**Background**
Flats, hostels and hospitals need mirrored storage above washbasins in small bathrooms. A cabinet hung on the wall gets in the way of heads and arms there. We want a recessed medicine cabinet: a shallow box sunk into a stud wall, closed by a mirrored door, with shelves inside. We expect to sell 20,000 a year.

**Goals**
- Clear mirror of at least 340 x 570 mm.
- Three shelves. Two take bottles 55 mm across and 110 mm tall. One holds four toothbrushes with handles up to 16 mm thick.
- Shelf heights adjustable in steps of 75 mm or less.
- Each shelf carries 2 kg with no more than 3 mm of sag, new and after ten years.
- One stocked version serves left-hand and right-hand opening.
- The door opens with one hand at 10 to 25 N, and nothing stands out from its front face.
- Somebody leaning with 100 N anywhere on the open door leaves no lasting bend.
- Factory cost of 45 euros or less.

**Constraints**
- The rough opening is 355 mm wide, 600 mm high and 89 mm deep from the finished wall face. Its cut edges must be hidden.
- Behind 13 mm of wallboard the sides of the opening are framing, which takes No. 8 screws.
- Shut, or fully open, the door stands no more than 30 mm out from the wall. The wall on one side of the cabinet is free.
- Shut, everything that shows fits within 460 x 730 mm.
- Mass without contents is 10 kg or less, so that one fitter can hold it in place.
- It lives indoors with steam, splashes and household cleaners.

# The design

**What the hole in the wall leaves me**

The opening gives 355 x 600 x 89 mm, and the front may stand out 30 mm. The loads are 2 kg on each shelf, the door's own weight, and 100 N on its free edge when open. The last one governs the hinge and whatever carries it.

**One overlay door**

An inset door has at most the 355 mm opening. With 1 mm of gap each side and a 9.5 mm frame face it shows 355 - 2 - 19 = 334 mm of glass, short of 340. Two sliding doors, each 13 mm thick, on an 8 mm flange stand out 34 mm, and they uncover only half the box at a time. So one hinged door lies over the flange. It measures 403 x 657 x 13 mm and shows 384 x 638 mm of mirror.

**A box in three folded pieces**

The back, both sides and their flanges are one sheet. Two identical end walls close it, with tabs spot welded on the outside. A deep-drawn box would need a large press tool, and its side slots would still have to be cut afterwards.

The sheet is 0.6 mm mild steel, powder coated after welding. Stainless would resist the steam better, but it costs several times as much per kilogram, and the box holds about 2 kg of sheet. The cost aim settles that: only the door frame and the door's screws are stainless.

The box is 345 x 593 mm inside. Four lanced stand-offs, 4 mm high, bring its width to 354.2 mm, so the screws clamp against framing and hardly pull the thin sides outward. Their 5 mm holes lie 40 mm behind the wall face, well past the wallboard.

**Eight millimetres behind the flange**

The flange is 26 mm wide and hides the cut edge. A flange flat on the wall would leave no room for catch, bumper stems and rivet tails, because wallboard lies behind it. I turn its edge back 8 mm. The deepest of these parts, the catch, reaches 7.5 mm.

In front of the flange, 4.8 mm is left for the hinge: two 1.2 mm leaves and a 1.65 mm screw head take 4.05 mm. The shut door therefore stands 8 + 4.8 + 13 = 25.8 mm out.

**Folding the door flat to the wall**

The open door must also stay within 30 mm, so it has to turn 180 degrees. A plain hinge with its leaf flat on the flange puts the pin 2.8 mm in front of it. The door's face, 17.8 mm in front when shut, would swing to 2 x 2.8 - 17.8 = -12.2 mm, which is 4.2 mm inside the wall. An offset leaf puts the pin at 6.4 mm, and the face ends 3 mm clear of the wall.

Cup hinges lose because the glass fills the depth they need. The choice is a bought piano hinge, 600 mm long.

**Hanging six kilograms on thin sheet**

Glass with its film 3.87 kg, steel back 1.76 kg, frame 0.4 kg and hinge leaf 0.13 kg make a door of about 6.2 kg. With 100 N on the free edge the moment is 100 x 0.4065 + 60 x 0.205 = 53 Nm. The end rivets are 568 mm apart, so if they take it all, the pin pulls with 93 N at each.

The pin lies 32 mm out from the side wall. Over 50 mm of bare 0.6 mm flange that gives about 990 MPa, which mild steel does not stand. A 2 mm L-shaped plate behind each mitre carries the load round the corner. I estimate 125 MPa in the flange and 180 MPa in the hinge leaf. Before release both must be worked out, the flange with this lever and the leaf with the 14 mm from pin to rivets, and set against the steels' yield points, then tested.

**Glass held by sponge, not by force**

The mirror is 6 mm float, 395 x 649 mm. Going to 8 mm would add 1.3 kg and break the mass limit. A bare pane that broke could drop splinters on whoever stands at the basin, so the mirror is bought with a 0.1 mm safety film bonded to its back, at some extra cost. The foam takes up the film's thickness.

It lies in a shallow steel pan on a 3 mm foam pad, which is squeezed hard only over the screws. Sponge angles round its edge are squeezed from 2.2 to 1.6 mm by the frame's lip, which laps the glass by 5 to 6 mm. No metal touches the pane.

The frame is 0.8 mm stainless channel, roll formed, with mitred faces. The stiles' webs run over the rails' ends and close the corners between the bends. M3 screws go from behind into 12 collars drawn and tapped in the pan. Weld nuts would add 12 parts and 12 welds, against the cost aim. Collars give 1.8 mm of thread where the sheet alone gives 0.8 mm. The frame screws end 1.6 mm short of the glass.

**A catch that uses the door's own steel**

The front carries no handle. The frame reaches 3 mm past the flange on the free side, with 12.8 mm between it and the wall, and fingers pull there. A latch with a bolt would need a release on the front, so I use a magnet.

A ferrite block sits between two steel pole plates, and the pan closes the magnetic circuit. The stainless rear leg stops 1.25 mm short of the poles. Two soft bumpers, 5.6 mm high like the poles, stop the door on the steel back. The poles can give 0.6 mm to the rear, so a small error in height does not hold the door off.

**Shelves that slide in either way up**

Six pairs of slots at 67.5 mm pitch lie symmetrically about half height. Catch, bumpers, fixings and the hinge's holes are symmetrical too, so the fitter turns the box upside down to change the swing.

A flat 3 mm acrylic shelf would sag about 30 mm with 20 N in the middle. Ribs 5 mm thick along front and rear stiffen it. At 13 mm high they would give a section of 2,090 mm4 and 2.5 mm of sag when new, but I estimate 3.3 mm after ten years by creep, even with the load spread. So they are 17 mm high, which raises the section to about 5,240 mm4. Over the 334 mm between lips, with E = 3,000 MPa, 20 N in the middle gives 20 x 334³ / (48 x 3,000 x 5,240) = 1.0 mm. Glass would be stiffer, but it breaks, and toothbrush slots in it are dear.

**Making it at 20,000 a year**

- Box and pan are blanked and folded on a brake, which keeps large forming tools out of the cost.
- Stiles and rails share one rolled section.
- Shelves are extruded, sawn and notched, which suits their constant section.
- Catch housing and bumpers are moulded on a straight pull.
- Mirror, hinge, magnet, screws and rivets are bought.

**Order of assembly**

1. Weld end walls and corner plates to the body, then coat the box.
2. Snap magnet and poles into the housing, then snap catch and bumpers into the flange.
3. Stick the sponge round the mirror; lay pad and mirror in the pan.
4. Push on rails, then stiles, and screw on all but the hinge-side stile. Screw that one on together with the hinge, whose other leaf is swung aside.
5. Rivet the hinge to the flange with the door open.
6. On site, screw the box in and slide in the shelves.

**Check against the brief**

- Mirror: met, 384 x 638 mm against 340 x 570.
- Shelf contents: met. There is 118 mm of height to pass a bottle over the front rib, 64 mm of flat between ribs, and four slots 18 mm wide. The brushes' handles pass through to the shelf below and take up the middle 146 mm of its width, so bottles stand beside them there.
- Shelf steps: met, 67.5 mm against 75.
- Sag: met when new, about 1.0 mm at worst, with the load in the middle of the slotted shelf. Met after ten years by estimate: the 3.3 mm of the lower ribs falls to 3.3 x 2,090 / 5,240 = 1.3 mm with the load spread, or 1.6 times that, 2.1 mm, with the load in the middle.
- Both swings from one version: met, as holes and slots are symmetrical about half height.
- Opening pull: to be tested. I estimate 18 N at the catch, so 17 N at the edge. The plain front is met.
- 100 N on the open door: not shown until the stresses above are worked out, and to be tested.
- Cost: not costed; parts, labour and tools have still to be summed against the 45 euros. The coated mild steel box, tapped collars, shared frame section and repeated end walls and corner plates serve it.
- Opening: met, 354.2 x 594.2 x 76.6 mm before paint. The width has only 0.8 mm to spare, so the drawing must limit the coated width. The flange laps the cut edge by at least 19 mm, even with the box off centre, and the screws enter the framing 40 mm behind the wall face.
- Standing out: met, 25.8 mm shut and about 19 mm folded flat.
- Front: met, 409.3 x 657 mm with the hinge, within 460 x 730.
- Mass: met, about 9.1 kg against 10.
- Steam and splashes: to be tested. The spot-welded laps are unsealed and need a sealer, which isn't in the model yet.
- Household cleaners: not shown. Those with alcohol can craze acrylic under load, so the shelves must be tried with them or change plastic.

These weak spots stay open. The door has no stay, so it drifts if the box is out of plumb; it needs one, unless the buyer agrees to do without. Only the wall stops it, so it must travel shut. The shelf slots are open to the wall cavity and need covers against splashes. The collars' walls are only 0.4 mm thick, so their stripping torque must be measured, and the walls thickened if it is too low.

design.py (build123d, millimetres) builds the pieces and their assembly, and ends with product, the parts list, where each made piece names the folder of its shop programs. Its other words: bodies: what moves as one, the first standing still; joins: how the copies of a body hold; joints: a tree, each at 0 in the pose drawn; after: joints that move first; stops: copies that meet at the end of a range; order: each copy with the way it comes from, and how far; show: about six seconds of the product at work; stands: false if it is held, hung or bolted down; mounted: what a wall, door or bench holds; comes_out: pulls right out; carries: the load of its use; yearly: how many are made in a year; spec: the ratings, loads, sizes and flows of such a product; aside: pushed off its place meanwhile.

FILE: design.py
"""Recessed medicine cabinet: welded steel box, framed mirror door, magnetic catch, three shelves."""
import math

from build123d import *


# Box. Its pieces have x to the right, y up and z toward the room, from the face of the flange.
SHEET = 0.6  # 24 gauge
SHEET_R = 0.6  # inside bend radius
BEND = SHEET_R + SHEET
OPEN_W, OPEN_H = 345, 593
FLANGE = 26
RETURN = 8  # turned edge of the flange, which seats on the wall
RECESS = 76  # behind the face of the wall
DEPTH = RETURN + RECESS
SEAM = 0.15  # each flange stops this short of the mitre
BODY_H = OPEN_H - 2 * SHEET_R  # clears the bends of the end walls' tabs
TAB, TAB_START = 12, 10  # weld laps of the end walls
CORNER_LEG, CORNER_W, CORNER_T, CORNER_R = 50, 22, 2, 2  # plates behind the mitres, which take the door's moment
SLOT_PITCH, SLOT_COUNT = 67.5, 6  # shelf slots, alike either way up
SLOT_L, SLOT_GAP, SLOT_LIP, SLOT_DEPTH = 50, 4, 5.5, 45
# Four stand-offs bear on the framing of the 355 x 600 (14 x 23-5/8 in) rough opening; the fitter shims a wider one
STANDOFF_L, STANDOFF_W, STANDOFF_H = 28, 14, 4
FIXING_D, FIXING_SPAN = 5, 520  # for No. 8 screws, where the end walls stiffen the sides
FIXING_DEPTH = RETURN + 40

# Door. Its pieces have the same axes, from the rear face of the frame.
DOOR_W, DOOR_H, DOOR_T = 403, 657, 13
AJAR = 18
SWING = 180
GAP = 4.8  # from the flange to the frame of the shut door
FRAME_T, FRAME_R = 0.8, 1.2
BEAD, BEAD_LEAN = 0.5, 20  # the round front edge stands out from the web
FRAME_FACE = 9.5
FRAME_LEG = 11  # rear leg, clear of the poles
FRAME_SEAM = 0.15  # each side stops this short of the mitre
FRAME_END = BEAD + FRAME_T + FRAME_SEAM  # from the corner to the square end of the mitre
PAN_T, PAN_R = 0.8, 0.8  # door back, 22 gauge
PAN_INSET, PAN_H, PAN_RELIEF = 1.5, 9.5, 2
PAN_W, PAN_L = DOOR_W - 2 * PAN_INSET, DOOR_H - 2 * PAN_INSET
SCREW_D, SCREW_HOLE = 3, 3.6  # the holes' play sets mitres and door square
FRAME_SCREW_L, DOOR_SCREW_L = 3, 4  # neither can reach the glass from any hole
COLLAR_H = 1  # tapped collars drawn from the door back
SCREW_INSET = 7.5
STILE_SCREWS, RAIL_SCREWS = (-270, -90, 90, 270), (-150, 150)
PAD_T = 3  # lies behind the glass without squeeze, and covers the screws' tips
GLASS_T, GLASS_PLAY, GLASS_Z = 6, 0.5, FRAME_T + PAN_T + PAD_T
STRIP_T, STRIP_LAP = 1.2, 5  # sponge strips stuck round the edge of the glass
STRIP_FREE = 2.2  # the frame's lip squeezes their front leg to 1.6, about 250 N in all
STRIP_RAMP, STRIP_NOSE = 2.6, 1  # leads the lip on
GLASS_INSET = PAN_INSET + PAN_T + GLASS_PLAY + STRIP_T
GLASS_W, GLASS_H = DOOR_W - 2 * GLASS_INSET, DOOR_H - 2 * GLASS_INSET
PAD_W, PAD_H = PAN_W - 2 * PAN_T - PAN_R, PAN_L - 2 * PAN_T - PAN_R

# Offset piano hinge, bought pinned, cut and punched. Its crank lets the door fold flat to the wall
HINGE_L, HINGE_T, HINGE_PIN, PIN_PLAY = 600, 1.2, 3.2, 0.06
KNUCKLE_L, KNUCKLE_PLAY, KNUCKLE_R = 20, 0.2, HINGE_PIN / 2 + HINGE_T
FIXED_W, MOVING_W, LEAF_NOTCH, PIN_OFFSET = 21, 17, 3.1, 3.5  # from the pin
HINGE_X, HINGE_Z = DOOR_W / 2 + PIN_OFFSET, GAP + HINGE_PIN / 2
LEAF_INSET, LEAF_RIVETS = 14, (-284, -142, 0, 142, 284)  # blind rivets through the flange
RIVET_D, RIVET_HOLE = 3.2, 3.5  # the hole leaves room for the coat
RIVET_HEAD, RIVET_RIM, RIVET_CROWN, RIVET_BULB, RIVET_TAIL = 6.7, 0.45, 1.3, 4.6, 4.5  # as set
REACH = GAP + FRAME_T  # from the flange to the steel back of the shut door

# Magnetic catch
CATCH_X = -(OPEN_W + FLANGE) / 2
CATCH_W, CATCH_L, CATCH_H, CATCH_R = 11.5, 35.5, 4, 0.6
CATCH_BACK, CATCH_PLAY = 7.5, 0.2
WING_W, WING_L, WING_T, WING_R = 17.5, 25, 1.5, 1.5
POCKET_W, MOUTH_L = 7.8, 30.4
POCKET_L, LEDGE_T = 33.5, 1.2
SEAT = 6  # depth of the hooks behind the pole plates
HOOK, HOOK_L = 0.9, 12
ARM_W, SLIT, ARM_ROOT, ARM_TOP = 3.6, 1, 5.5, 1.5  # spring arms in the end walls
BARB, BARB_W, BARB_L, BARB_DEPTH = 0.8, 3.2, 3, 1  # the shoulder clears the thickest coat, and its play lets the catch follow the door
DRAFT = 0.5
POLE_T, POLE_L, POLE_R = 1.5, 30, 0.4
EAR_L, EAR_Z = 33.1, CATCH_H - LEDGE_T  # the ears lie on the ledges
POLE_FLOAT = 0.6  # the poles give this far to the rear
POLE_TIP = REACH  # level with the bumpers, so that the shut door lies on both poles
PEG_D, PEG_H, PEG_Z = 3, 0.7, -0.5
MAGNET_T, MAGNET_L = 4.5, 29.5
MAGNET_H, MAGNET_HOLE = 9, 3.5

# Bumpers. The two like holes on the hinge side hang the box for coating
BUMPER_D, BUMPER_TOP, BUMPER_R, BUMPER_INSET = 12, 11.6, 1, 15
BUMPER_HOLE, STEM_D, STEM_BARB, STEM_TIP, STEM_L = 5, 4.8, 6, 3.5, 6.5
STEM_GRIP, STEM_LAND = SHEET + CORNER_T + 0.2, 0.6  # the neck spans flange, corner plate and paint
BUMPER_X, BUMPER_Y = OPEN_W / 2 + FLANGE - BUMPER_INSET, OPEN_H / 2 + FLANGE - BUMPER_INSET

# Shelves
SHELF_L, SHELF_W, SHELF_T = OPEN_W - 1, 76, 3
RIB_UP, RIB_DOWN, RIB_R = 5, 12, 1  # heights from the middle of the web
RIB_T = 5
NOTCH_L, NOTCH_W, NOTCH_R = 6.5, 13, 3.5  # the ribs are cut back to pass the slot lips
LEAD_IN = 1.2  # chamfers that lead the tongues between the lips
BRUSH_COUNT, BRUSH_PITCH, BRUSH_L, BRUSH_W, BRUSH_Y = 4, 40, 26, 18, -20  # toothbrush slots

SLOT_LEVELS = [(k - (SLOT_COUNT - 1) / 2) * SLOT_PITCH for k in range(SLOT_COUNT)]
FLANGE_HOLES = [(HINGE_X - LEAF_INSET, y) for y in LEAF_RIVETS]
CORNER_HOLE = (FLANGE_HOLES[-1][0] - BUMPER_X, FLANGE_HOLES[-1][1] - BUMPER_Y)  # for the hinge's end rivets
DOOR_HOLES = [(s * (DOOR_W / 2 - SCREW_INSET), y) for s in (-1, 1) for y in STILE_SCREWS] + [
    (x, s * (DOOR_H / 2 - SCREW_INSET)) for s in (-1, 1) for x in RAIL_SCREWS
]


def folded(corners, t, r):
    """Section of sheet along a line of corners that lie in the middle of its thickness."""
    with BuildSketch() as section:
        with BuildLine():
            FilletPolyline(*corners, radius=r + t / 2)
        trace(line_width=t)
    return section.sketch


def flange_line(inner):
    """Corners of a wall's flange and turned edge, for an opening that ends at `inner`."""
    edge = inner + FLANGE - SHEET / 2
    return [(inner + SHEET / 2, -SHEET / 2), (edge, -SHEET / 2), (edge, -RETURN)]


def mitre_line(inner, corner, wall):
    """End of a flange seen from the room: from the end of its wall out along the mitre."""
    tip = corner + FLANGE - BEND - SEAM
    return [(inner + BEND, wall), (inner + BEND, corner + BEND - SEAM), (inner + FLANGE - BEND, tip), (inner + FLANGE, tip)]


def make_body():
    side = [(OPEN_W / 2 + SHEET / 2, SHEET / 2 - DEPTH), *flange_line(OPEN_W / 2)]
    mitre = mitre_line(OPEN_W / 2, OPEN_H / 2, BODY_H / 2)
    half = [(x, -y) for x, y in mitre] + mitre[::-1]
    lip = (SLOT_GAP + SHEET) / 2
    opening = SLOT_LIP + SHEET / 2
    wall, foot, top = (OPEN_W + SHEET) / 2, STANDOFF_L / 2, STANDOFF_L / 2 - STANDOFF_H
    bridge = [(wall, -foot - BEND), (wall, -foot), (wall + STANDOFF_H, -top)]
    fixings = [(0, s * FIXING_SPAN / 2, -FIXING_DEPTH) for s in (-1, 1)]
    with BuildPart() as body:
        with BuildSketch(Plane.XZ):
            add(folded([(-x, z) for x, z in side[::-1]] + side, SHEET, SHEET_R))
        extrude(amount=OPEN_H, both=True)
        with BuildSketch():
            Polygon(*half, *[(-x, -y) for x, y in half], align=None)
        extrude(amount=-DEPTH, mode=Mode.INTERSECT)
        slots = [(y, -SLOT_DEPTH) for y in SLOT_LEVELS]
        with BuildSketch(Plane.YZ):
            with Locations(*slots), GridLocations(2 * lip + opening, 0, 2, 1):
                Rectangle(opening, SLOT_L)
            with Locations((0, -FIXING_DEPTH)), GridLocations(FIXING_SPAN, 0, 2, 1):
                Rectangle(STANDOFF_W, STANDOFF_L + 2 * BEND)
        extrude(amount=OPEN_W / 2 + SHEET, both=True, mode=Mode.SUBTRACT)
        with BuildSketch(*[Plane.XZ.shift_origin((0, 0, z)).offset(y) for _, y, z in fixings]):  # stand-offs
            add(folded(bridge + [(x, -z) for x, z in bridge[::-1]], SHEET, SHEET / 2))
            mirror(about=Plane.YZ)
        extrude(amount=STANDOFF_W / 2, both=True)
        with Locations(*[Location(at, (0, 90, 0)) for at in fixings]):
            Hole(FIXING_D / 2)
        with Locations(*[(0, y, z) for y, z in slots]), GridLocations(OPEN_W + SHEET - SLOT_LIP, 2 * lip, 2, 2):
            Box(SLOT_LIP + SHEET, SHEET, SLOT_L)
        with BuildSketch():
            with Locations((CATCH_X, 0)):
                RectangleRounded(CATCH_W + 2 * CATCH_PLAY, CATCH_L + 2 * CATCH_PLAY, CATCH_R)
            with Locations(*FLANGE_HOLES):
                Circle(RIVET_HOLE / 2)
            with GridLocations(2 * BUMPER_X, 2 * BUMPER_Y, 2, 2):
                Circle(BUMPER_HOLE / 2)
        extrude(amount=-SHEET, mode=Mode.SUBTRACT)
    return body.part


def make_end_wall():
    wall, back, side = (OPEN_H + SHEET) / 2, -DEPTH - SHEET / 2, OPEN_W / 2 + 1.5 * SHEET
    lap = OPEN_H / 2 - TAB
    mitre = [(x, y) for y, x in [(lap, OPEN_W / 2), *mitre_line(OPEN_H / 2, OPEN_W / 2, OPEN_W / 2)]]
    with BuildPart() as end:
        with BuildSketch(Plane.YZ):
            add(folded([(lap, back), (wall, back), *flange_line(OPEN_H / 2)], SHEET, SHEET_R))
        extrude(amount=OPEN_W, both=True)
        with BuildSketch():
            Polygon(*mitre, *[(-x, y) for x, y in mitre[::-1]], align=None)
            with Locations((0, BUMPER_Y)), GridLocations(2 * BUMPER_X, 0, 2, 1):
                Circle(BUMPER_HOLE / 2, mode=Mode.SUBTRACT)
        extrude(amount=-DEPTH - SHEET, mode=Mode.INTERSECT)
        with BuildSketch(Plane.XY.offset(-TAB_START)):  # side tabs
            add(folded([(-side, lap), (-side, wall), (side, wall), (side, lap)], SHEET, SHEET_R))
        extrude(amount=TAB_START + 2 * BEND - DEPTH)
    return end.part


def corner_outline():
    """An L about the bumper's hole, its legs in the middle of the flanges."""
    out = BUMPER_INSET - (FLANGE - CORNER_W) / 2
    inner, tip = out - CORNER_W, out - CORNER_LEG
    return [(out, out), (tip, out), (tip, inner), (inner, inner), (inner, tip), (out, tip)]


def make_corner_plate():
    with BuildPart() as plate:
        with BuildSketch() as blank:
            Polygon(*corner_outline(), align=None)
            fillet(blank.vertices(), CORNER_R)
            Circle(BUMPER_HOLE / 2, mode=Mode.SUBTRACT)
            with Locations(CORNER_HOLE, CORNER_HOLE[::-1]):
                Circle(RIVET_HOLE / 2, mode=Mode.SUBTRACT)
        extrude(amount=CORNER_T)
    return plate.part


def make_door_back():
    with BuildPart() as pan:
        for plane, across, along in ((Plane.XZ, PAN_W, PAN_L), (Plane.YZ, PAN_L, PAN_W)):
            edge = (across - PAN_T) / 2
            with BuildSketch(plane):
                add(folded([(-edge, PAN_H), (-edge, PAN_T / 2), (edge, PAN_T / 2), (edge, PAN_H)], PAN_T, PAN_R))
            extrude(amount=along / 2 - PAN_R - PAN_T, both=True)
        with GridLocations(PAN_W - 2 * (PAN_R + PAN_T), PAN_L - 2 * (PAN_R + PAN_T), 2, 2):
            Box(2 * PAN_RELIEF, 2 * PAN_RELIEF, 2 * PAN_H, mode=Mode.SUBTRACT)
        with Locations(*DOOR_HOLES):
            Cylinder((SCREW_D + PAN_T) / 2, PAN_T + COLLAR_H, align=(Align.CENTER, Align.CENTER, Align.MIN))
            Hole(SCREW_D / 2)
    return pan.part


def frame_line():
    """Corners of the frame's section, from the rear leg over web and bead to the lip."""
    mid, r, lean = FRAME_T / 2, FRAME_R + FRAME_T / 2, math.radians(BEAD_LEAN)
    web, nose, face = BEAD + mid, mid + r - r * math.tan(math.pi / 4 + lean / 2), DOOR_T - mid
    return [(FRAME_LEG, mid), (web, mid), (web, face - (web - nose) / math.tan(lean)), (nose, face), (FRAME_FACE, face)]


def channel(length, holes, web_end):
    """A side of the frame along x: the bead's outside at y = 0, the legs toward +y."""
    section = folded(frame_line(), FRAME_T, FRAME_R)
    end = length / 2 - FRAME_END
    mitre = [(end, -FRAME_T), (end, FRAME_END - FRAME_SEAM), (length / 2 - FRAME_SEAM - FRAME_LEG, FRAME_LEG)]
    with BuildPart() as side:
        with BuildSketch(Plane.YZ):
            add(section)
        extrude(amount=length / 2, both=True)
        with BuildSketch():
            Polygon(*mitre, *[(-x, y) for x, y in mitre[::-1]], align=None)
        extrude(amount=DOOR_T, mode=Mode.INTERSECT)
        with BuildSketch(Plane.YZ):  # the web between its bends
            add(section)
            with Locations((0, DOOR_T / 2)):
                Rectangle(2 * FRAME_LEG, DOOR_T - 2 * (FRAME_R + FRAME_T), mode=Mode.INTERSECT)
        extrude(amount=length / 2 - web_end, both=True)
        with Locations(*[(x, SCREW_INSET) for x in holes]):
            Hole(SCREW_HOLE / 2, FRAME_T)
    return side.part


def make_stile():
    """Its web runs on over the ends of the rails and closes the corners."""
    return channel(DOOR_H, STILE_SCREWS, BEAD)


def make_rail():
    return channel(DOOR_W, RAIL_SCREWS, FRAME_END)


def strip_section():
    """An angle round the front edge of the glass, from the glass's rear edge, before it is squeezed."""
    top = GLASS_T + STRIP_FREE
    with BuildSketch() as section:
        Polygon((-STRIP_T, 0), (0, 0), (0, GLASS_T), (STRIP_LAP, GLASS_T), (STRIP_LAP, top),
                (STRIP_RAMP - STRIP_T, top), (-STRIP_T, GLASS_T + STRIP_NOSE), align=None)
    return section.sketch


def glazing_strip(length):
    with BuildPart() as strip:
        with BuildSketch(Plane.YZ):
            add(strip_section())
        extrude(amount=length, both=True)
        for s in (-1, 1):
            split(bisect_by=Plane((s * length / 2, 0, 0), z_dir=(-s, -1, 0)))
    return strip.part


def make_side_strip():
    return glazing_strip(GLASS_H)


def make_end_strip():
    return glazing_strip(GLASS_W)


def make_pad():
    with BuildPart() as pad:
        with BuildSketch():
            Rectangle(PAD_W, PAD_H)
        extrude(amount=PAD_T)
    return pad.part


def make_mirror():
    with BuildPart() as glass:
        with BuildSketch():
            Rectangle(GLASS_W, GLASS_H)
        extrude(amount=GLASS_T)
    return glass.part


def shelf_section():
    with BuildSketch() as section:
        Rectangle(SHELF_W, SHELF_T)
        with Locations((0, (RIB_UP - RIB_DOWN) / 2)), GridLocations(SHELF_W - RIB_T, 0, 2, 1):
            Rectangle(RIB_T, RIB_UP + RIB_DOWN)
        fillet(section.vertices(), RIB_R)
    return section.sketch


def make_shelf():
    with BuildPart() as chamfers:
        with BuildSketch(Plane.XY.offset(SHELF_T / 2 - LEAD_IN)):
            with GridLocations(SHELF_L, SHELF_W - 2 * (NOTCH_W - NOTCH_R), 2, 2):
                SlotOverall(2 * NOTCH_L, 2 * NOTCH_R)
        extrude(amount=LEAD_IN, taper=-45)
        mirror(about=Plane.XY)
    with BuildPart() as shelf:
        with BuildSketch(Plane.YZ):
            add(shelf_section())
        extrude(amount=SHELF_L / 2, both=True)
        with BuildSketch():
            with GridLocations(SHELF_L, SHELF_W, 2, 2):
                RectangleRounded(2 * NOTCH_L, 2 * NOTCH_W, NOTCH_R)
        extrude(amount=RIB_DOWN, both=True, mode=Mode.SUBTRACT)
        add(chamfers.part, mode=Mode.SUBTRACT)
    return shelf.part


def make_toothbrush_shelf():
    with BuildPart() as shelf:
        add(make_shelf())
        with BuildSketch():
            with Locations((0, BRUSH_Y)), GridLocations(BRUSH_PITCH, 0, BRUSH_COUNT, 1):
                SlotOverall(BRUSH_L, BRUSH_W)
        extrude(amount=SHELF_T, both=True, mode=Mode.SUBTRACT)
    return shelf.part


def ear_ways():
    """The ends of the pocket, open to the rear, in which the ears rise to the ledges."""
    with BuildPart() as ways:
        with BuildSketch(Plane.XY.offset(CATCH_H - LEDGE_T)):
            with GridLocations(0, (POCKET_L + MOUTH_L) / 2, 1, 2):
                Rectangle(POCKET_W, (POCKET_L - MOUTH_L) / 2)
        extrude(amount=LEDGE_T - CATCH_H - CATCH_BACK, taper=-DRAFT)
    return ways.part


def make_catch_housing():
    with BuildPart() as housing:
        with BuildSketch() as rim:
            RectangleRounded(CATCH_W, CATCH_L, CATCH_R)
        extrude(rim.sketch, CATCH_H, taper=DRAFT)
        extrude(rim.sketch, -CATCH_BACK, taper=DRAFT)
        with BuildSketch():
            RectangleRounded(WING_W, WING_L, WING_R)
        extrude(amount=WING_T, taper=DRAFT)
        with BuildSketch(Plane.XY.offset(-SEAT)):  # pocket
            Rectangle(POCKET_W, MOUTH_L)
        extrude(amount=SEAT + CATCH_H, taper=-DRAFT, mode=Mode.SUBTRACT)
        with BuildSketch(Plane.XY.offset(-ARM_ROOT)):  # slits beside the arms
            with GridLocations(ARM_W + SLIT, CATCH_L, 2, 2):
                Rectangle(SLIT, CATCH_L - POCKET_L)
        extrude(amount=ARM_ROOT + CATCH_H, taper=-DRAFT, mode=Mode.SUBTRACT)
        with BuildSketch(Plane.XY.offset(ARM_TOP)):  # the arms end below the ledges
            with GridLocations(0, CATCH_L, 1, 2):
                Rectangle(ARM_W + SLIT, CATCH_L - POCKET_L)
        extrude(amount=CATCH_H - ARM_TOP, taper=-DRAFT, mode=Mode.SUBTRACT)
        with BuildSketch(Plane.XY.offset(-SEAT)):  # rear mouth
            Rectangle(POCKET_W, POCKET_L)
        extrude(amount=SEAT - CATCH_BACK, mode=Mode.SUBTRACT)
        add(ear_ways(), mode=Mode.SUBTRACT)
        with BuildSketch(Plane.XZ):  # hooks
            Polygon((POCKET_W / 2 - HOOK, -SEAT), (POCKET_W / 2, -CATCH_BACK), (POCKET_W / 2, -SEAT), align=None)
            mirror(about=Plane.YZ)
        extrude(amount=HOOK_L / 2, both=True)
        with BuildSketch(Plane.YZ):  # barbs
            root, tip = CATCH_L / 2 - BARB / 2, CATCH_L / 2 + BARB
            Polygon((root, -BARB_DEPTH), (root, -BARB_DEPTH - BARB_L), (tip, -BARB_DEPTH - BARB / 2), (tip, -BARB_DEPTH), align=None)
            mirror(about=Plane.YZ)
        extrude(amount=BARB_W / 2, both=True)
    return housing.part


def pole_outline():
    """About the peg, with y toward the door."""
    half = [(EAR_L / 2, POLE_FLOAT - SEAT), (EAR_L / 2, EAR_Z), (POLE_L / 2, EAR_Z), (POLE_L / 2, POLE_TIP)]
    return [(x, z - PEG_Z) for x, z in half + [(-x, z) for x, z in half[::-1]]]


def make_pole_plate():
    with BuildPart() as plate:
        with BuildSketch() as blank:
            Polygon(*pole_outline(), align=None)
            fillet(blank.vertices(), POLE_R)
        extrude(amount=POLE_T)
        with BuildSketch(Plane.XY.offset(POLE_T)):  # half-sheared peg
            Circle(PEG_D / 2)
        extrude(amount=PEG_H)
        Hole(PEG_D / 2, PEG_H)
    return plate.part


def make_magnet():
    with BuildPart() as magnet:
        Box(MAGNET_L, MAGNET_H, MAGNET_T)
        Hole(MAGNET_HOLE / 2)
    return magnet.part


def make_bumper():
    with BuildPart() as bumper:
        with BuildSketch(Plane.XZ) as section:
            Polygon((0, REACH), (0, -STEM_L), (STEM_TIP / 2, -STEM_L), (STEM_BARB / 2, -STEM_GRIP - STEM_LAND), (STEM_BARB / 2, -STEM_GRIP),
                    (STEM_D / 2, -STEM_GRIP), (STEM_D / 2, 0), (BUMPER_D / 2, 0), (BUMPER_TOP / 2, REACH), align=None)
            fillet(section.vertices().group_by(Axis.Y)[-1].sort_by(Axis.X)[-1], BUMPER_R)
        revolve(axis=Axis.Z)
    return bumper.part


def hinge_leaf(neck, width, plate_end, first, inset, holes, hole_d):
    """A leaf about the pin, which runs along y: a plate toward -x, and every second knuckle on its neck."""
    knuckles = [(k + 0.5) * KNUCKLE_L - HINGE_L / 2 for k in range(first, HINGE_L // KNUCKLE_L, 2)]
    with BuildPart() as leaf:
        with BuildSketch(Plane.XY.offset(neck.bounding_box().min.Y)):
            with Locations((-width, 0)):
                Rectangle(width - plate_end, HINGE_L, align=(Align.MIN, Align.CENTER))
        extrude(amount=HINGE_T)
        with BuildSketch(*[Plane.XZ.offset(y) for y in knuckles]):
            add(neck)
            Circle(KNUCKLE_R)
        extrude(amount=(KNUCKLE_L - KNUCKLE_PLAY) / 2, both=True)
        with Locations(*[(-inset, y) for y in holes]):
            Hole(hole_d / 2)
    return leaf.part

def make_hinge_fixed_leaf():
    mid, foot = KNUCKLE_R - HINGE_T / 2, HINGE_T / 2 - HINGE_Z
    crank = folded([(-FIXED_W, foot), (mid, foot), (mid, 0)], HINGE_T, HINGE_T)
    with BuildPart() as leaf:
        add(hinge_leaf(crank, FIXED_W, 0, 1, LEAF_INSET, LEAF_RIVETS, RIVET_HOLE))
        Cylinder(HINGE_PIN / 2, HINGE_L, rotation=(90, 0, 0))  # the pin, staked in this leaf
    return leaf.part

def make_hinge_moving_leaf():
    with BuildSketch() as neck, Locations((0, -KNUCKLE_R)):
        Rectangle(MOVING_W, HINGE_T, align=(Align.MAX, Align.MIN))
    with BuildPart() as leaf:
        add(hinge_leaf(neck.sketch, MOVING_W, LEAF_NOTCH, 0, PIN_OFFSET + SCREW_INSET, STILE_SCREWS, SCREW_HOLE))
        Cylinder((HINGE_PIN + PIN_PLAY) / 2, HINGE_L, rotation=(90, 0, 0), mode=Mode.SUBTRACT)
    return leaf.part


def screw(length):
    """ISO 7380 M3 button head."""
    with BuildPart() as part:
        with BuildSketch(Plane.XZ):
            with BuildLine():
                Polyline((1.3, 1.65), (0, 1.65), (0, -length), (SCREW_D / 2, -length), (SCREW_D / 2, 0), (2.85, 0), (2.85, 0.35))
                RadiusArc((2.85, 0.35), (1.3, 1.65), -3.5)
            make_face()
        revolve(axis=Axis.Z)
        with BuildSketch(Plane.XY.offset(1.65)):
            RegularPolygon(1, 6, major_radius=False)
        extrude(amount=-1.1, mode=Mode.SUBTRACT)
    return part.part


def make_frame_screw():
    return screw(FRAME_SCREW_L)


def make_door_screw():
    return screw(DOOR_SCREW_L)


def blind_rivet(grip):
    """Dome head, as set, with the stub of its mandrel."""
    head, shank = RIVET_HEAD / 2, RIVET_D / 2
    with BuildPart() as rivet:
        with BuildSketch(Plane.XZ):
            with BuildLine():
                Polyline((0, RIVET_CROWN), (0, -grip - RIVET_TAIL), (shank, -grip - RIVET_TAIL), (RIVET_BULB / 2, -grip - shank),
                         (RIVET_BULB / 2, -grip), (shank, -grip), (shank, 0), (head, 0), (head, RIVET_RIM))
                TangentArc((0, RIVET_CROWN), (head, RIVET_RIM), tangent=(1, 0))
            make_face()
        revolve(axis=Axis.Z)
    return rivet.part


def make_flange_rivet():
    return blind_rivet(HINGE_T + SHEET)


def make_corner_rivet():
    return blind_rivet(HINGE_T + SHEET + CORNER_T)


MID = DOOR_H / 2
FACE = Location((0, 0, MID), (90, 0, 0))  # middle of the flange's face
PIN = FACE * Pos(HINGE_X, 0, HINGE_Z)
LEAF = PIN * Rot(0, AJAR, 0)
DOOR = LEAF * Pos(-HINGE_X, 0, GAP - HINGE_Z)
GLASS = DOOR * Pos(0, -GLASS_PLAY, GLASS_Z)  # it stands on the bottom strip
CATCH = FACE * Pos(CATCH_X, 0)
STACK = CATCH * Pos(0, 0, PEG_Z) * Rot(90, 90, 0)
CORNERS = [(1, 1), (-1, 1), (-1, -1), (1, -1)]
SHELF_Y = DEPTH - SHEET - SHELF_W / 2
SHELF_Z = [MID + y - (SLOT_GAP - SHELF_T) / 2 for y in SLOT_LEVELS]

if __name__ == "__main__":
    end_wall, corner_plate, bumper, pole_plate = make_end_wall(), make_corner_plate(), make_bumper(), make_pole_plate()
    stile, rail, side_strip, end_strip = make_stile(), make_rail(), make_side_strip(), make_end_strip()
    shelf, frame_screw, door_screw = make_shelf(), make_frame_screw(), make_door_screw()
    flange_rivet, corner_rivet = make_flange_rivet(), make_corner_rivet()
    assembly = Compound(children=[
        FACE * make_body(),  # Body-1
        *[FACE * Rot(0, 0, a) * end_wall for a in (0, 180)],  # End wall
        *[FACE * Location((i * BUMPER_X, j * BUMPER_Y, -SHEET - CORNER_T), 90 * k) * corner_plate for k, (i, j) in enumerate(CORNERS)],  # Corner plate
        *[FACE * Pos(-BUMPER_X, s * BUMPER_Y) * bumper for s in (1, -1)],  # Bumper
        CATCH * make_catch_housing(),  # Catch housing-1
        STACK * make_magnet(),  # Magnet-1
        *[STACK * Rot(0, a, 0) * Pos(0, 0, -MAGNET_T / 2 - POLE_T) * pole_plate for a in (0, 180)],  # Pole plate
        *[Pos(0, SHELF_Y, SHELF_Z[k]) * shelf for k in (5, 1)],  # Shelf
        Pos(0, SHELF_Y, SHELF_Z[3]) * make_toothbrush_shelf(),  # Toothbrush shelf-1
        PIN * make_hinge_fixed_leaf(),  # Hinge fixed leaf-1
        LEAF * make_hinge_moving_leaf(),  # Hinge moving leaf-1
        DOOR * Pos(0, 0, FRAME_T) * make_door_back(),  # Door back-1
        DOOR * Pos(0, 0, FRAME_T + PAN_T) * make_pad(),  # Pad-1
        GLASS * make_mirror(),  # Mirror-1
        *[GLASS * Rot(0, 0, a) * Pos(0, -GLASS_W / 2) * side_strip for a in (-90, 90)],  # Side strip
        *[GLASS * Rot(0, 0, a) * Pos(0, -GLASS_H / 2) * end_strip for a in (0, 180)],  # End strip
        *[DOOR * Rot(0, 0, a) * Pos(0, -DOOR_W / 2) * stile for a in (-90, 90)],  # Stile
        *[DOOR * Rot(0, 0, a) * Pos(0, -DOOR_H / 2) * rail for a in (0, 180)],  # Rail
        *[DOOR * Location((x, y, 0), (180, 0, 0)) * frame_screw for x, y in DOOR_HOLES if x < DOOR_W / 2 - SCREW_INSET],  # Frame screw
        *[DOOR * Location((DOOR_W / 2 - SCREW_INSET, y, -HINGE_T), (180, 0, 0)) * door_screw for y in STILE_SCREWS],  # Door screw
        *[FACE * Pos(x, y, HINGE_T) * flange_rivet for x, y in FLANGE_HOLES[1:-1]],  # Flange rivet
        *[FACE * Pos(x, y, HINGE_T) * corner_rivet for x, y in (FLANGE_HOLES[0], FLANGE_HOLES[-1])],  # Corner rivet
    ])


def copies(name, count):
    return [f"{name}-{k + 1}" for k in range(count)]


def in_door(x, y, z):
    """A direction in the door's axes."""
    c, s = math.cos(math.radians(AJAR)), math.sin(math.radians(AJAR))
    return [x * c + z * s, x * s - z * c, y]


WHITE = "#e4e7ee paint"
STAINLESS = {"material": "stainless steel 304", "finish": "stainless steel"}
OPEN = SWING - AJAR
SHELVES = {"top shelf": ("Shelf-1", 5), "middle shelf": ("Toothbrush shelf-1", 3), "bottom shelf": ("Shelf-2", 1)}
FRAME_SCREWS, DOOR_SCREWS = copies("Frame screw", len(DOOR_HOLES) - len(STILE_SCREWS)), copies("Door screw", len(STILE_SCREWS))
RIVETS = copies("Flange rivet", len(LEAF_RIVETS) - 2) + copies("Corner rivet", 2)
STRIPS = copies("Side strip", 2) + copies("End strip", 2)
DOOR_COPIES = ["Door back-1", "Pad-1", "Mirror-1", "Hinge moving leaf-1", *STRIPS, *copies("Stile", 2), *copies("Rail", 2), *FRAME_SCREWS, *DOOR_SCREWS]
HINGE = {"bought": f"offset piano hinge {HINGE_L} long, leaves {HINGE_T}, pin {HINGE_PIN}, zinc-plated steel, enamelled", "material": "zinc steel", "finish": WHITE}
RIVET = {"material": "mild steel", "finish": "zinc steel", "grams": 0.7, "set": True}

product = {
    "name": "Recessed mirrored medicine cabinet",
    "yearly": 20000,
    "pieces": {
        "Body": {"folder": "body", "material": "steel DC01", "finish": WHITE},
        "End wall": {"folder": "end_wall", "material": "steel DC01", "finish": WHITE},
        "Corner plate": {"folder": "corner_plate", "material": "mild steel S235", "finish": WHITE},
        "Door back": {"folder": "door_back", "material": "steel DC01", "finish": WHITE},
        "Stile": {"folder": "stile", "material": "stainless steel 304", "finish": "polished stainless steel"},
        "Rail": {"folder": "rail", "material": "stainless steel 304", "finish": "polished stainless steel"},
        # The strips are soft self-adhesive EPDM sponge
        "Side strip": {"folder": "side_strip", "material": "foam", "finish": "black rubber"},
        "End strip": {"folder": "end_strip", "material": "foam", "finish": "black rubber"},
        "Pad": {"folder": "pad", "material": "foam", "finish": "white foam"},  # soft closed-cell polyethylene
        "Shelf": {"folder": "shelf", "material": "acrylic", "finish": "clear"},
        "Toothbrush shelf": {"folder": "toothbrush_shelf", "material": "acrylic", "finish": "clear"},
        "Catch housing": {"folder": "catch_housing", "material": "acetal (POM)", "finish": "#deddd0 plastic"},
        "Pole plate": {"folder": "pole_plate", "material": "steel DC01", "finish": "zinc steel"},
        "Bumper": {"folder": "bumper", "material": "TPE", "finish": "white plastic"},
        "Hinge fixed leaf": {**HINGE, "grams": 210},
        "Hinge moving leaf": {**HINGE, "grams": 125},
        "Magnet": {"bought": "block magnet 29.5 x 9 x 4.5, hole 3.5, isotropic ferrite Y10T", "material": "ferrite", "finish": "black plastic", "grams": 5.5},
        "Mirror": {"bought": f"mirror, silvered float glass {GLASS_W:g} x {GLASS_H:g} x {GLASS_T}, edges ground, safety film 0.1 bonded to back", "material": "glass", "finish": "mirror", "grams": 3870},
        # The screws come with a locking patch on their threads
        "Frame screw": {"bought": f"ISO7380 M3x{FRAME_SCREW_L}", **STAINLESS},
        "Door screw": {"bought": f"ISO7380 M3x{DOOR_SCREW_L}", **STAINLESS},
        "Flange rivet": {"bought": "steel blind rivet 3.2 x 6, dome, zinc steel, grip 0.5 to 3", **RIVET},
        "Corner rivet": {"bought": "steel blind rivet 3.2 x 8, dome, zinc steel, grip 3 to 5", **RIVET},
    },
    "bodies": {
        "cabinet": ["Body-1"],
        "door": DOOR_COPIES,
        **{name: [copy] for name, (copy, _) in SHELVES.items()},
    },
    "joins": [
        *[[end, "Body-1", "weld"] for end in copies("End wall", 2)],  # spot welds through the tabs
        *[[plate, "Body-1", "weld"] for plate in copies("Corner plate", 4)],
        *[[f"Corner plate-{k + 1}", f"End wall-{k // 2 + 1}", "weld"] for k in range(4)],
        ["Bumper-1", "Corner plate-2", "snap"],
        ["Bumper-2", "Corner plate-3", "snap"],
        *[[strip, "Mirror-1", "glue"] for strip in STRIPS],  # by their adhesive backs
        ["Catch housing-1", "Body-1", "snap"],
        *[[pole, "Catch housing-1", "snap"] for pole in copies("Pole plate", 2)],  # between hooks and ledges
        *[[pole, "Magnet-1", "magnet"] for pole in copies("Pole plate", 2)],
    ],
    "joints": [
        # The door swings freely on a plumb pin, without a stay, and the wall stops its free edge at 180 degrees
        {"name": "door", "type": "hinge", "on": "cabinet", "moves": "door", "at": list(PIN.position), "axis": [0, 0, 1], "range": [-AJAR, OPEN]},
        *[{"name": name, "type": "slide", "on": "cabinet", "moves": name, "at": [0, SHELF_Y, SHELF_Z[k]], "axis": [0, -1, 0],
           "range": [0, DEPTH], "comes_out": True, "after": {"door": OPEN}} for name, (_, k) in SHELVES.items()],
    ],
    # Shut, the steel back also bridges the poles, whose pull of about 18 N holds it there
    "stops": [{"joint": "door", "at": -AJAR, "between": ["Door back-1", copy]} for copy in copies("Bumper", 2)],
    "order": [
        {"put": ["Body-1"]},
        {"put": ["End wall-1"], "from": [0, 0, 1], "travel": 50},
        {"put": ["End wall-2"], "from": [0, 0, -1], "travel": 50},
        {"put": copies("Corner plate", 4), "from": [0, 1, 0], "travel": 100},
        {"group": "stack", "steps": [
            {"put": ["Magnet-1"]},
            {"put": ["Pole plate-1"], "from": [-1, 0, 0], "travel": 10},
            {"put": ["Pole plate-2"], "from": [1, 0, 0], "travel": 10},
        ]},
        {"group": "catch", "steps": [{"put": ["Catch housing-1"]}, {"put": ["@stack"], "from": [0, 1, 0], "travel": 20}]},
        {"put": ["@catch"], "from": [0, -1, 0], "travel": 20},
        {"put": copies("Bumper", 2), "from": [0, -1, 0], "travel": 15},
        # The fitter slides the shelves in last, with the door open
        {"put": [copy for copy, _ in SHELVES.values()], "from": [0, -1, 0], "travel": 100},
        {"group": "glass", "steps": [
            {"put": ["Mirror-1"]},
            {"put": copies("Side strip", 2), "from": in_door(0, 0, 1), "travel": 30},
            {"put": copies("End strip", 2), "from": in_door(0, 0, 1), "travel": 30},
        ]},
        {"group": "door", "steps": [
            {"put": ["Door back-1"]},
            {"put": ["Pad-1"], "from": in_door(0, 0, 1), "travel": 30},
            {"put": ["@glass"], "from": in_door(0, 0, 1), "travel": 30},
            {"put": ["Rail-1"], "from": in_door(0, -1, 0), "travel": 30},
            {"put": ["Rail-2"], "from": in_door(0, 1, 0), "travel": 30},
            {"put": ["Stile-1"], "from": in_door(-1, 0, 0), "travel": 30},
            {"put": ["Stile-2"], "from": in_door(1, 0, 0), "travel": 30},
            {"put": FRAME_SCREWS, "from": in_door(0, 0, -1), "travel": 15},
            {"put": ["Hinge moving leaf-1", "Hinge fixed leaf-1"], "from": in_door(0, 0, -1), "travel": 30},
            # The hinge is swung open for its screws, and the door for the rivets
            {"put": DOOR_SCREWS, "from": in_door(0, 0, -1), "travel": 15, "aside": {"Hinge fixed leaf-1": [2 * FIXED_W, 0, 0]}},
        ]},
        {"put": ["@door"], "from": [0, -1, 0], "travel": 60},
        {"put": RIVETS, "from": [0, -1, 0], "travel": 15, "aside": {copy: [DOOR_W, 0, 0] for copy in DOOR_COPIES}},
    ],
    "show": [
        {"move": {"door": OPEN}, "seconds": 2},
        {"move": {"middle shelf": 50}, "seconds": 0.8},
        {"move": {"middle shelf": 0}, "seconds": 0.8},
        {"move": {"door": -AJAR}, "seconds": 1.8},
        {"move": {"door": 0}, "seconds": 0.8},
    ],
    "carries": [{"on": [copy], "newtons": 20} for copy, _ in SHELVES.values()],
    "stands": False,
    "mounted": ["Body-1"],  # by four wall screws that are packed loose
    "spec": {"size": [None, None, DOOR_H], "grams": 9100},
}
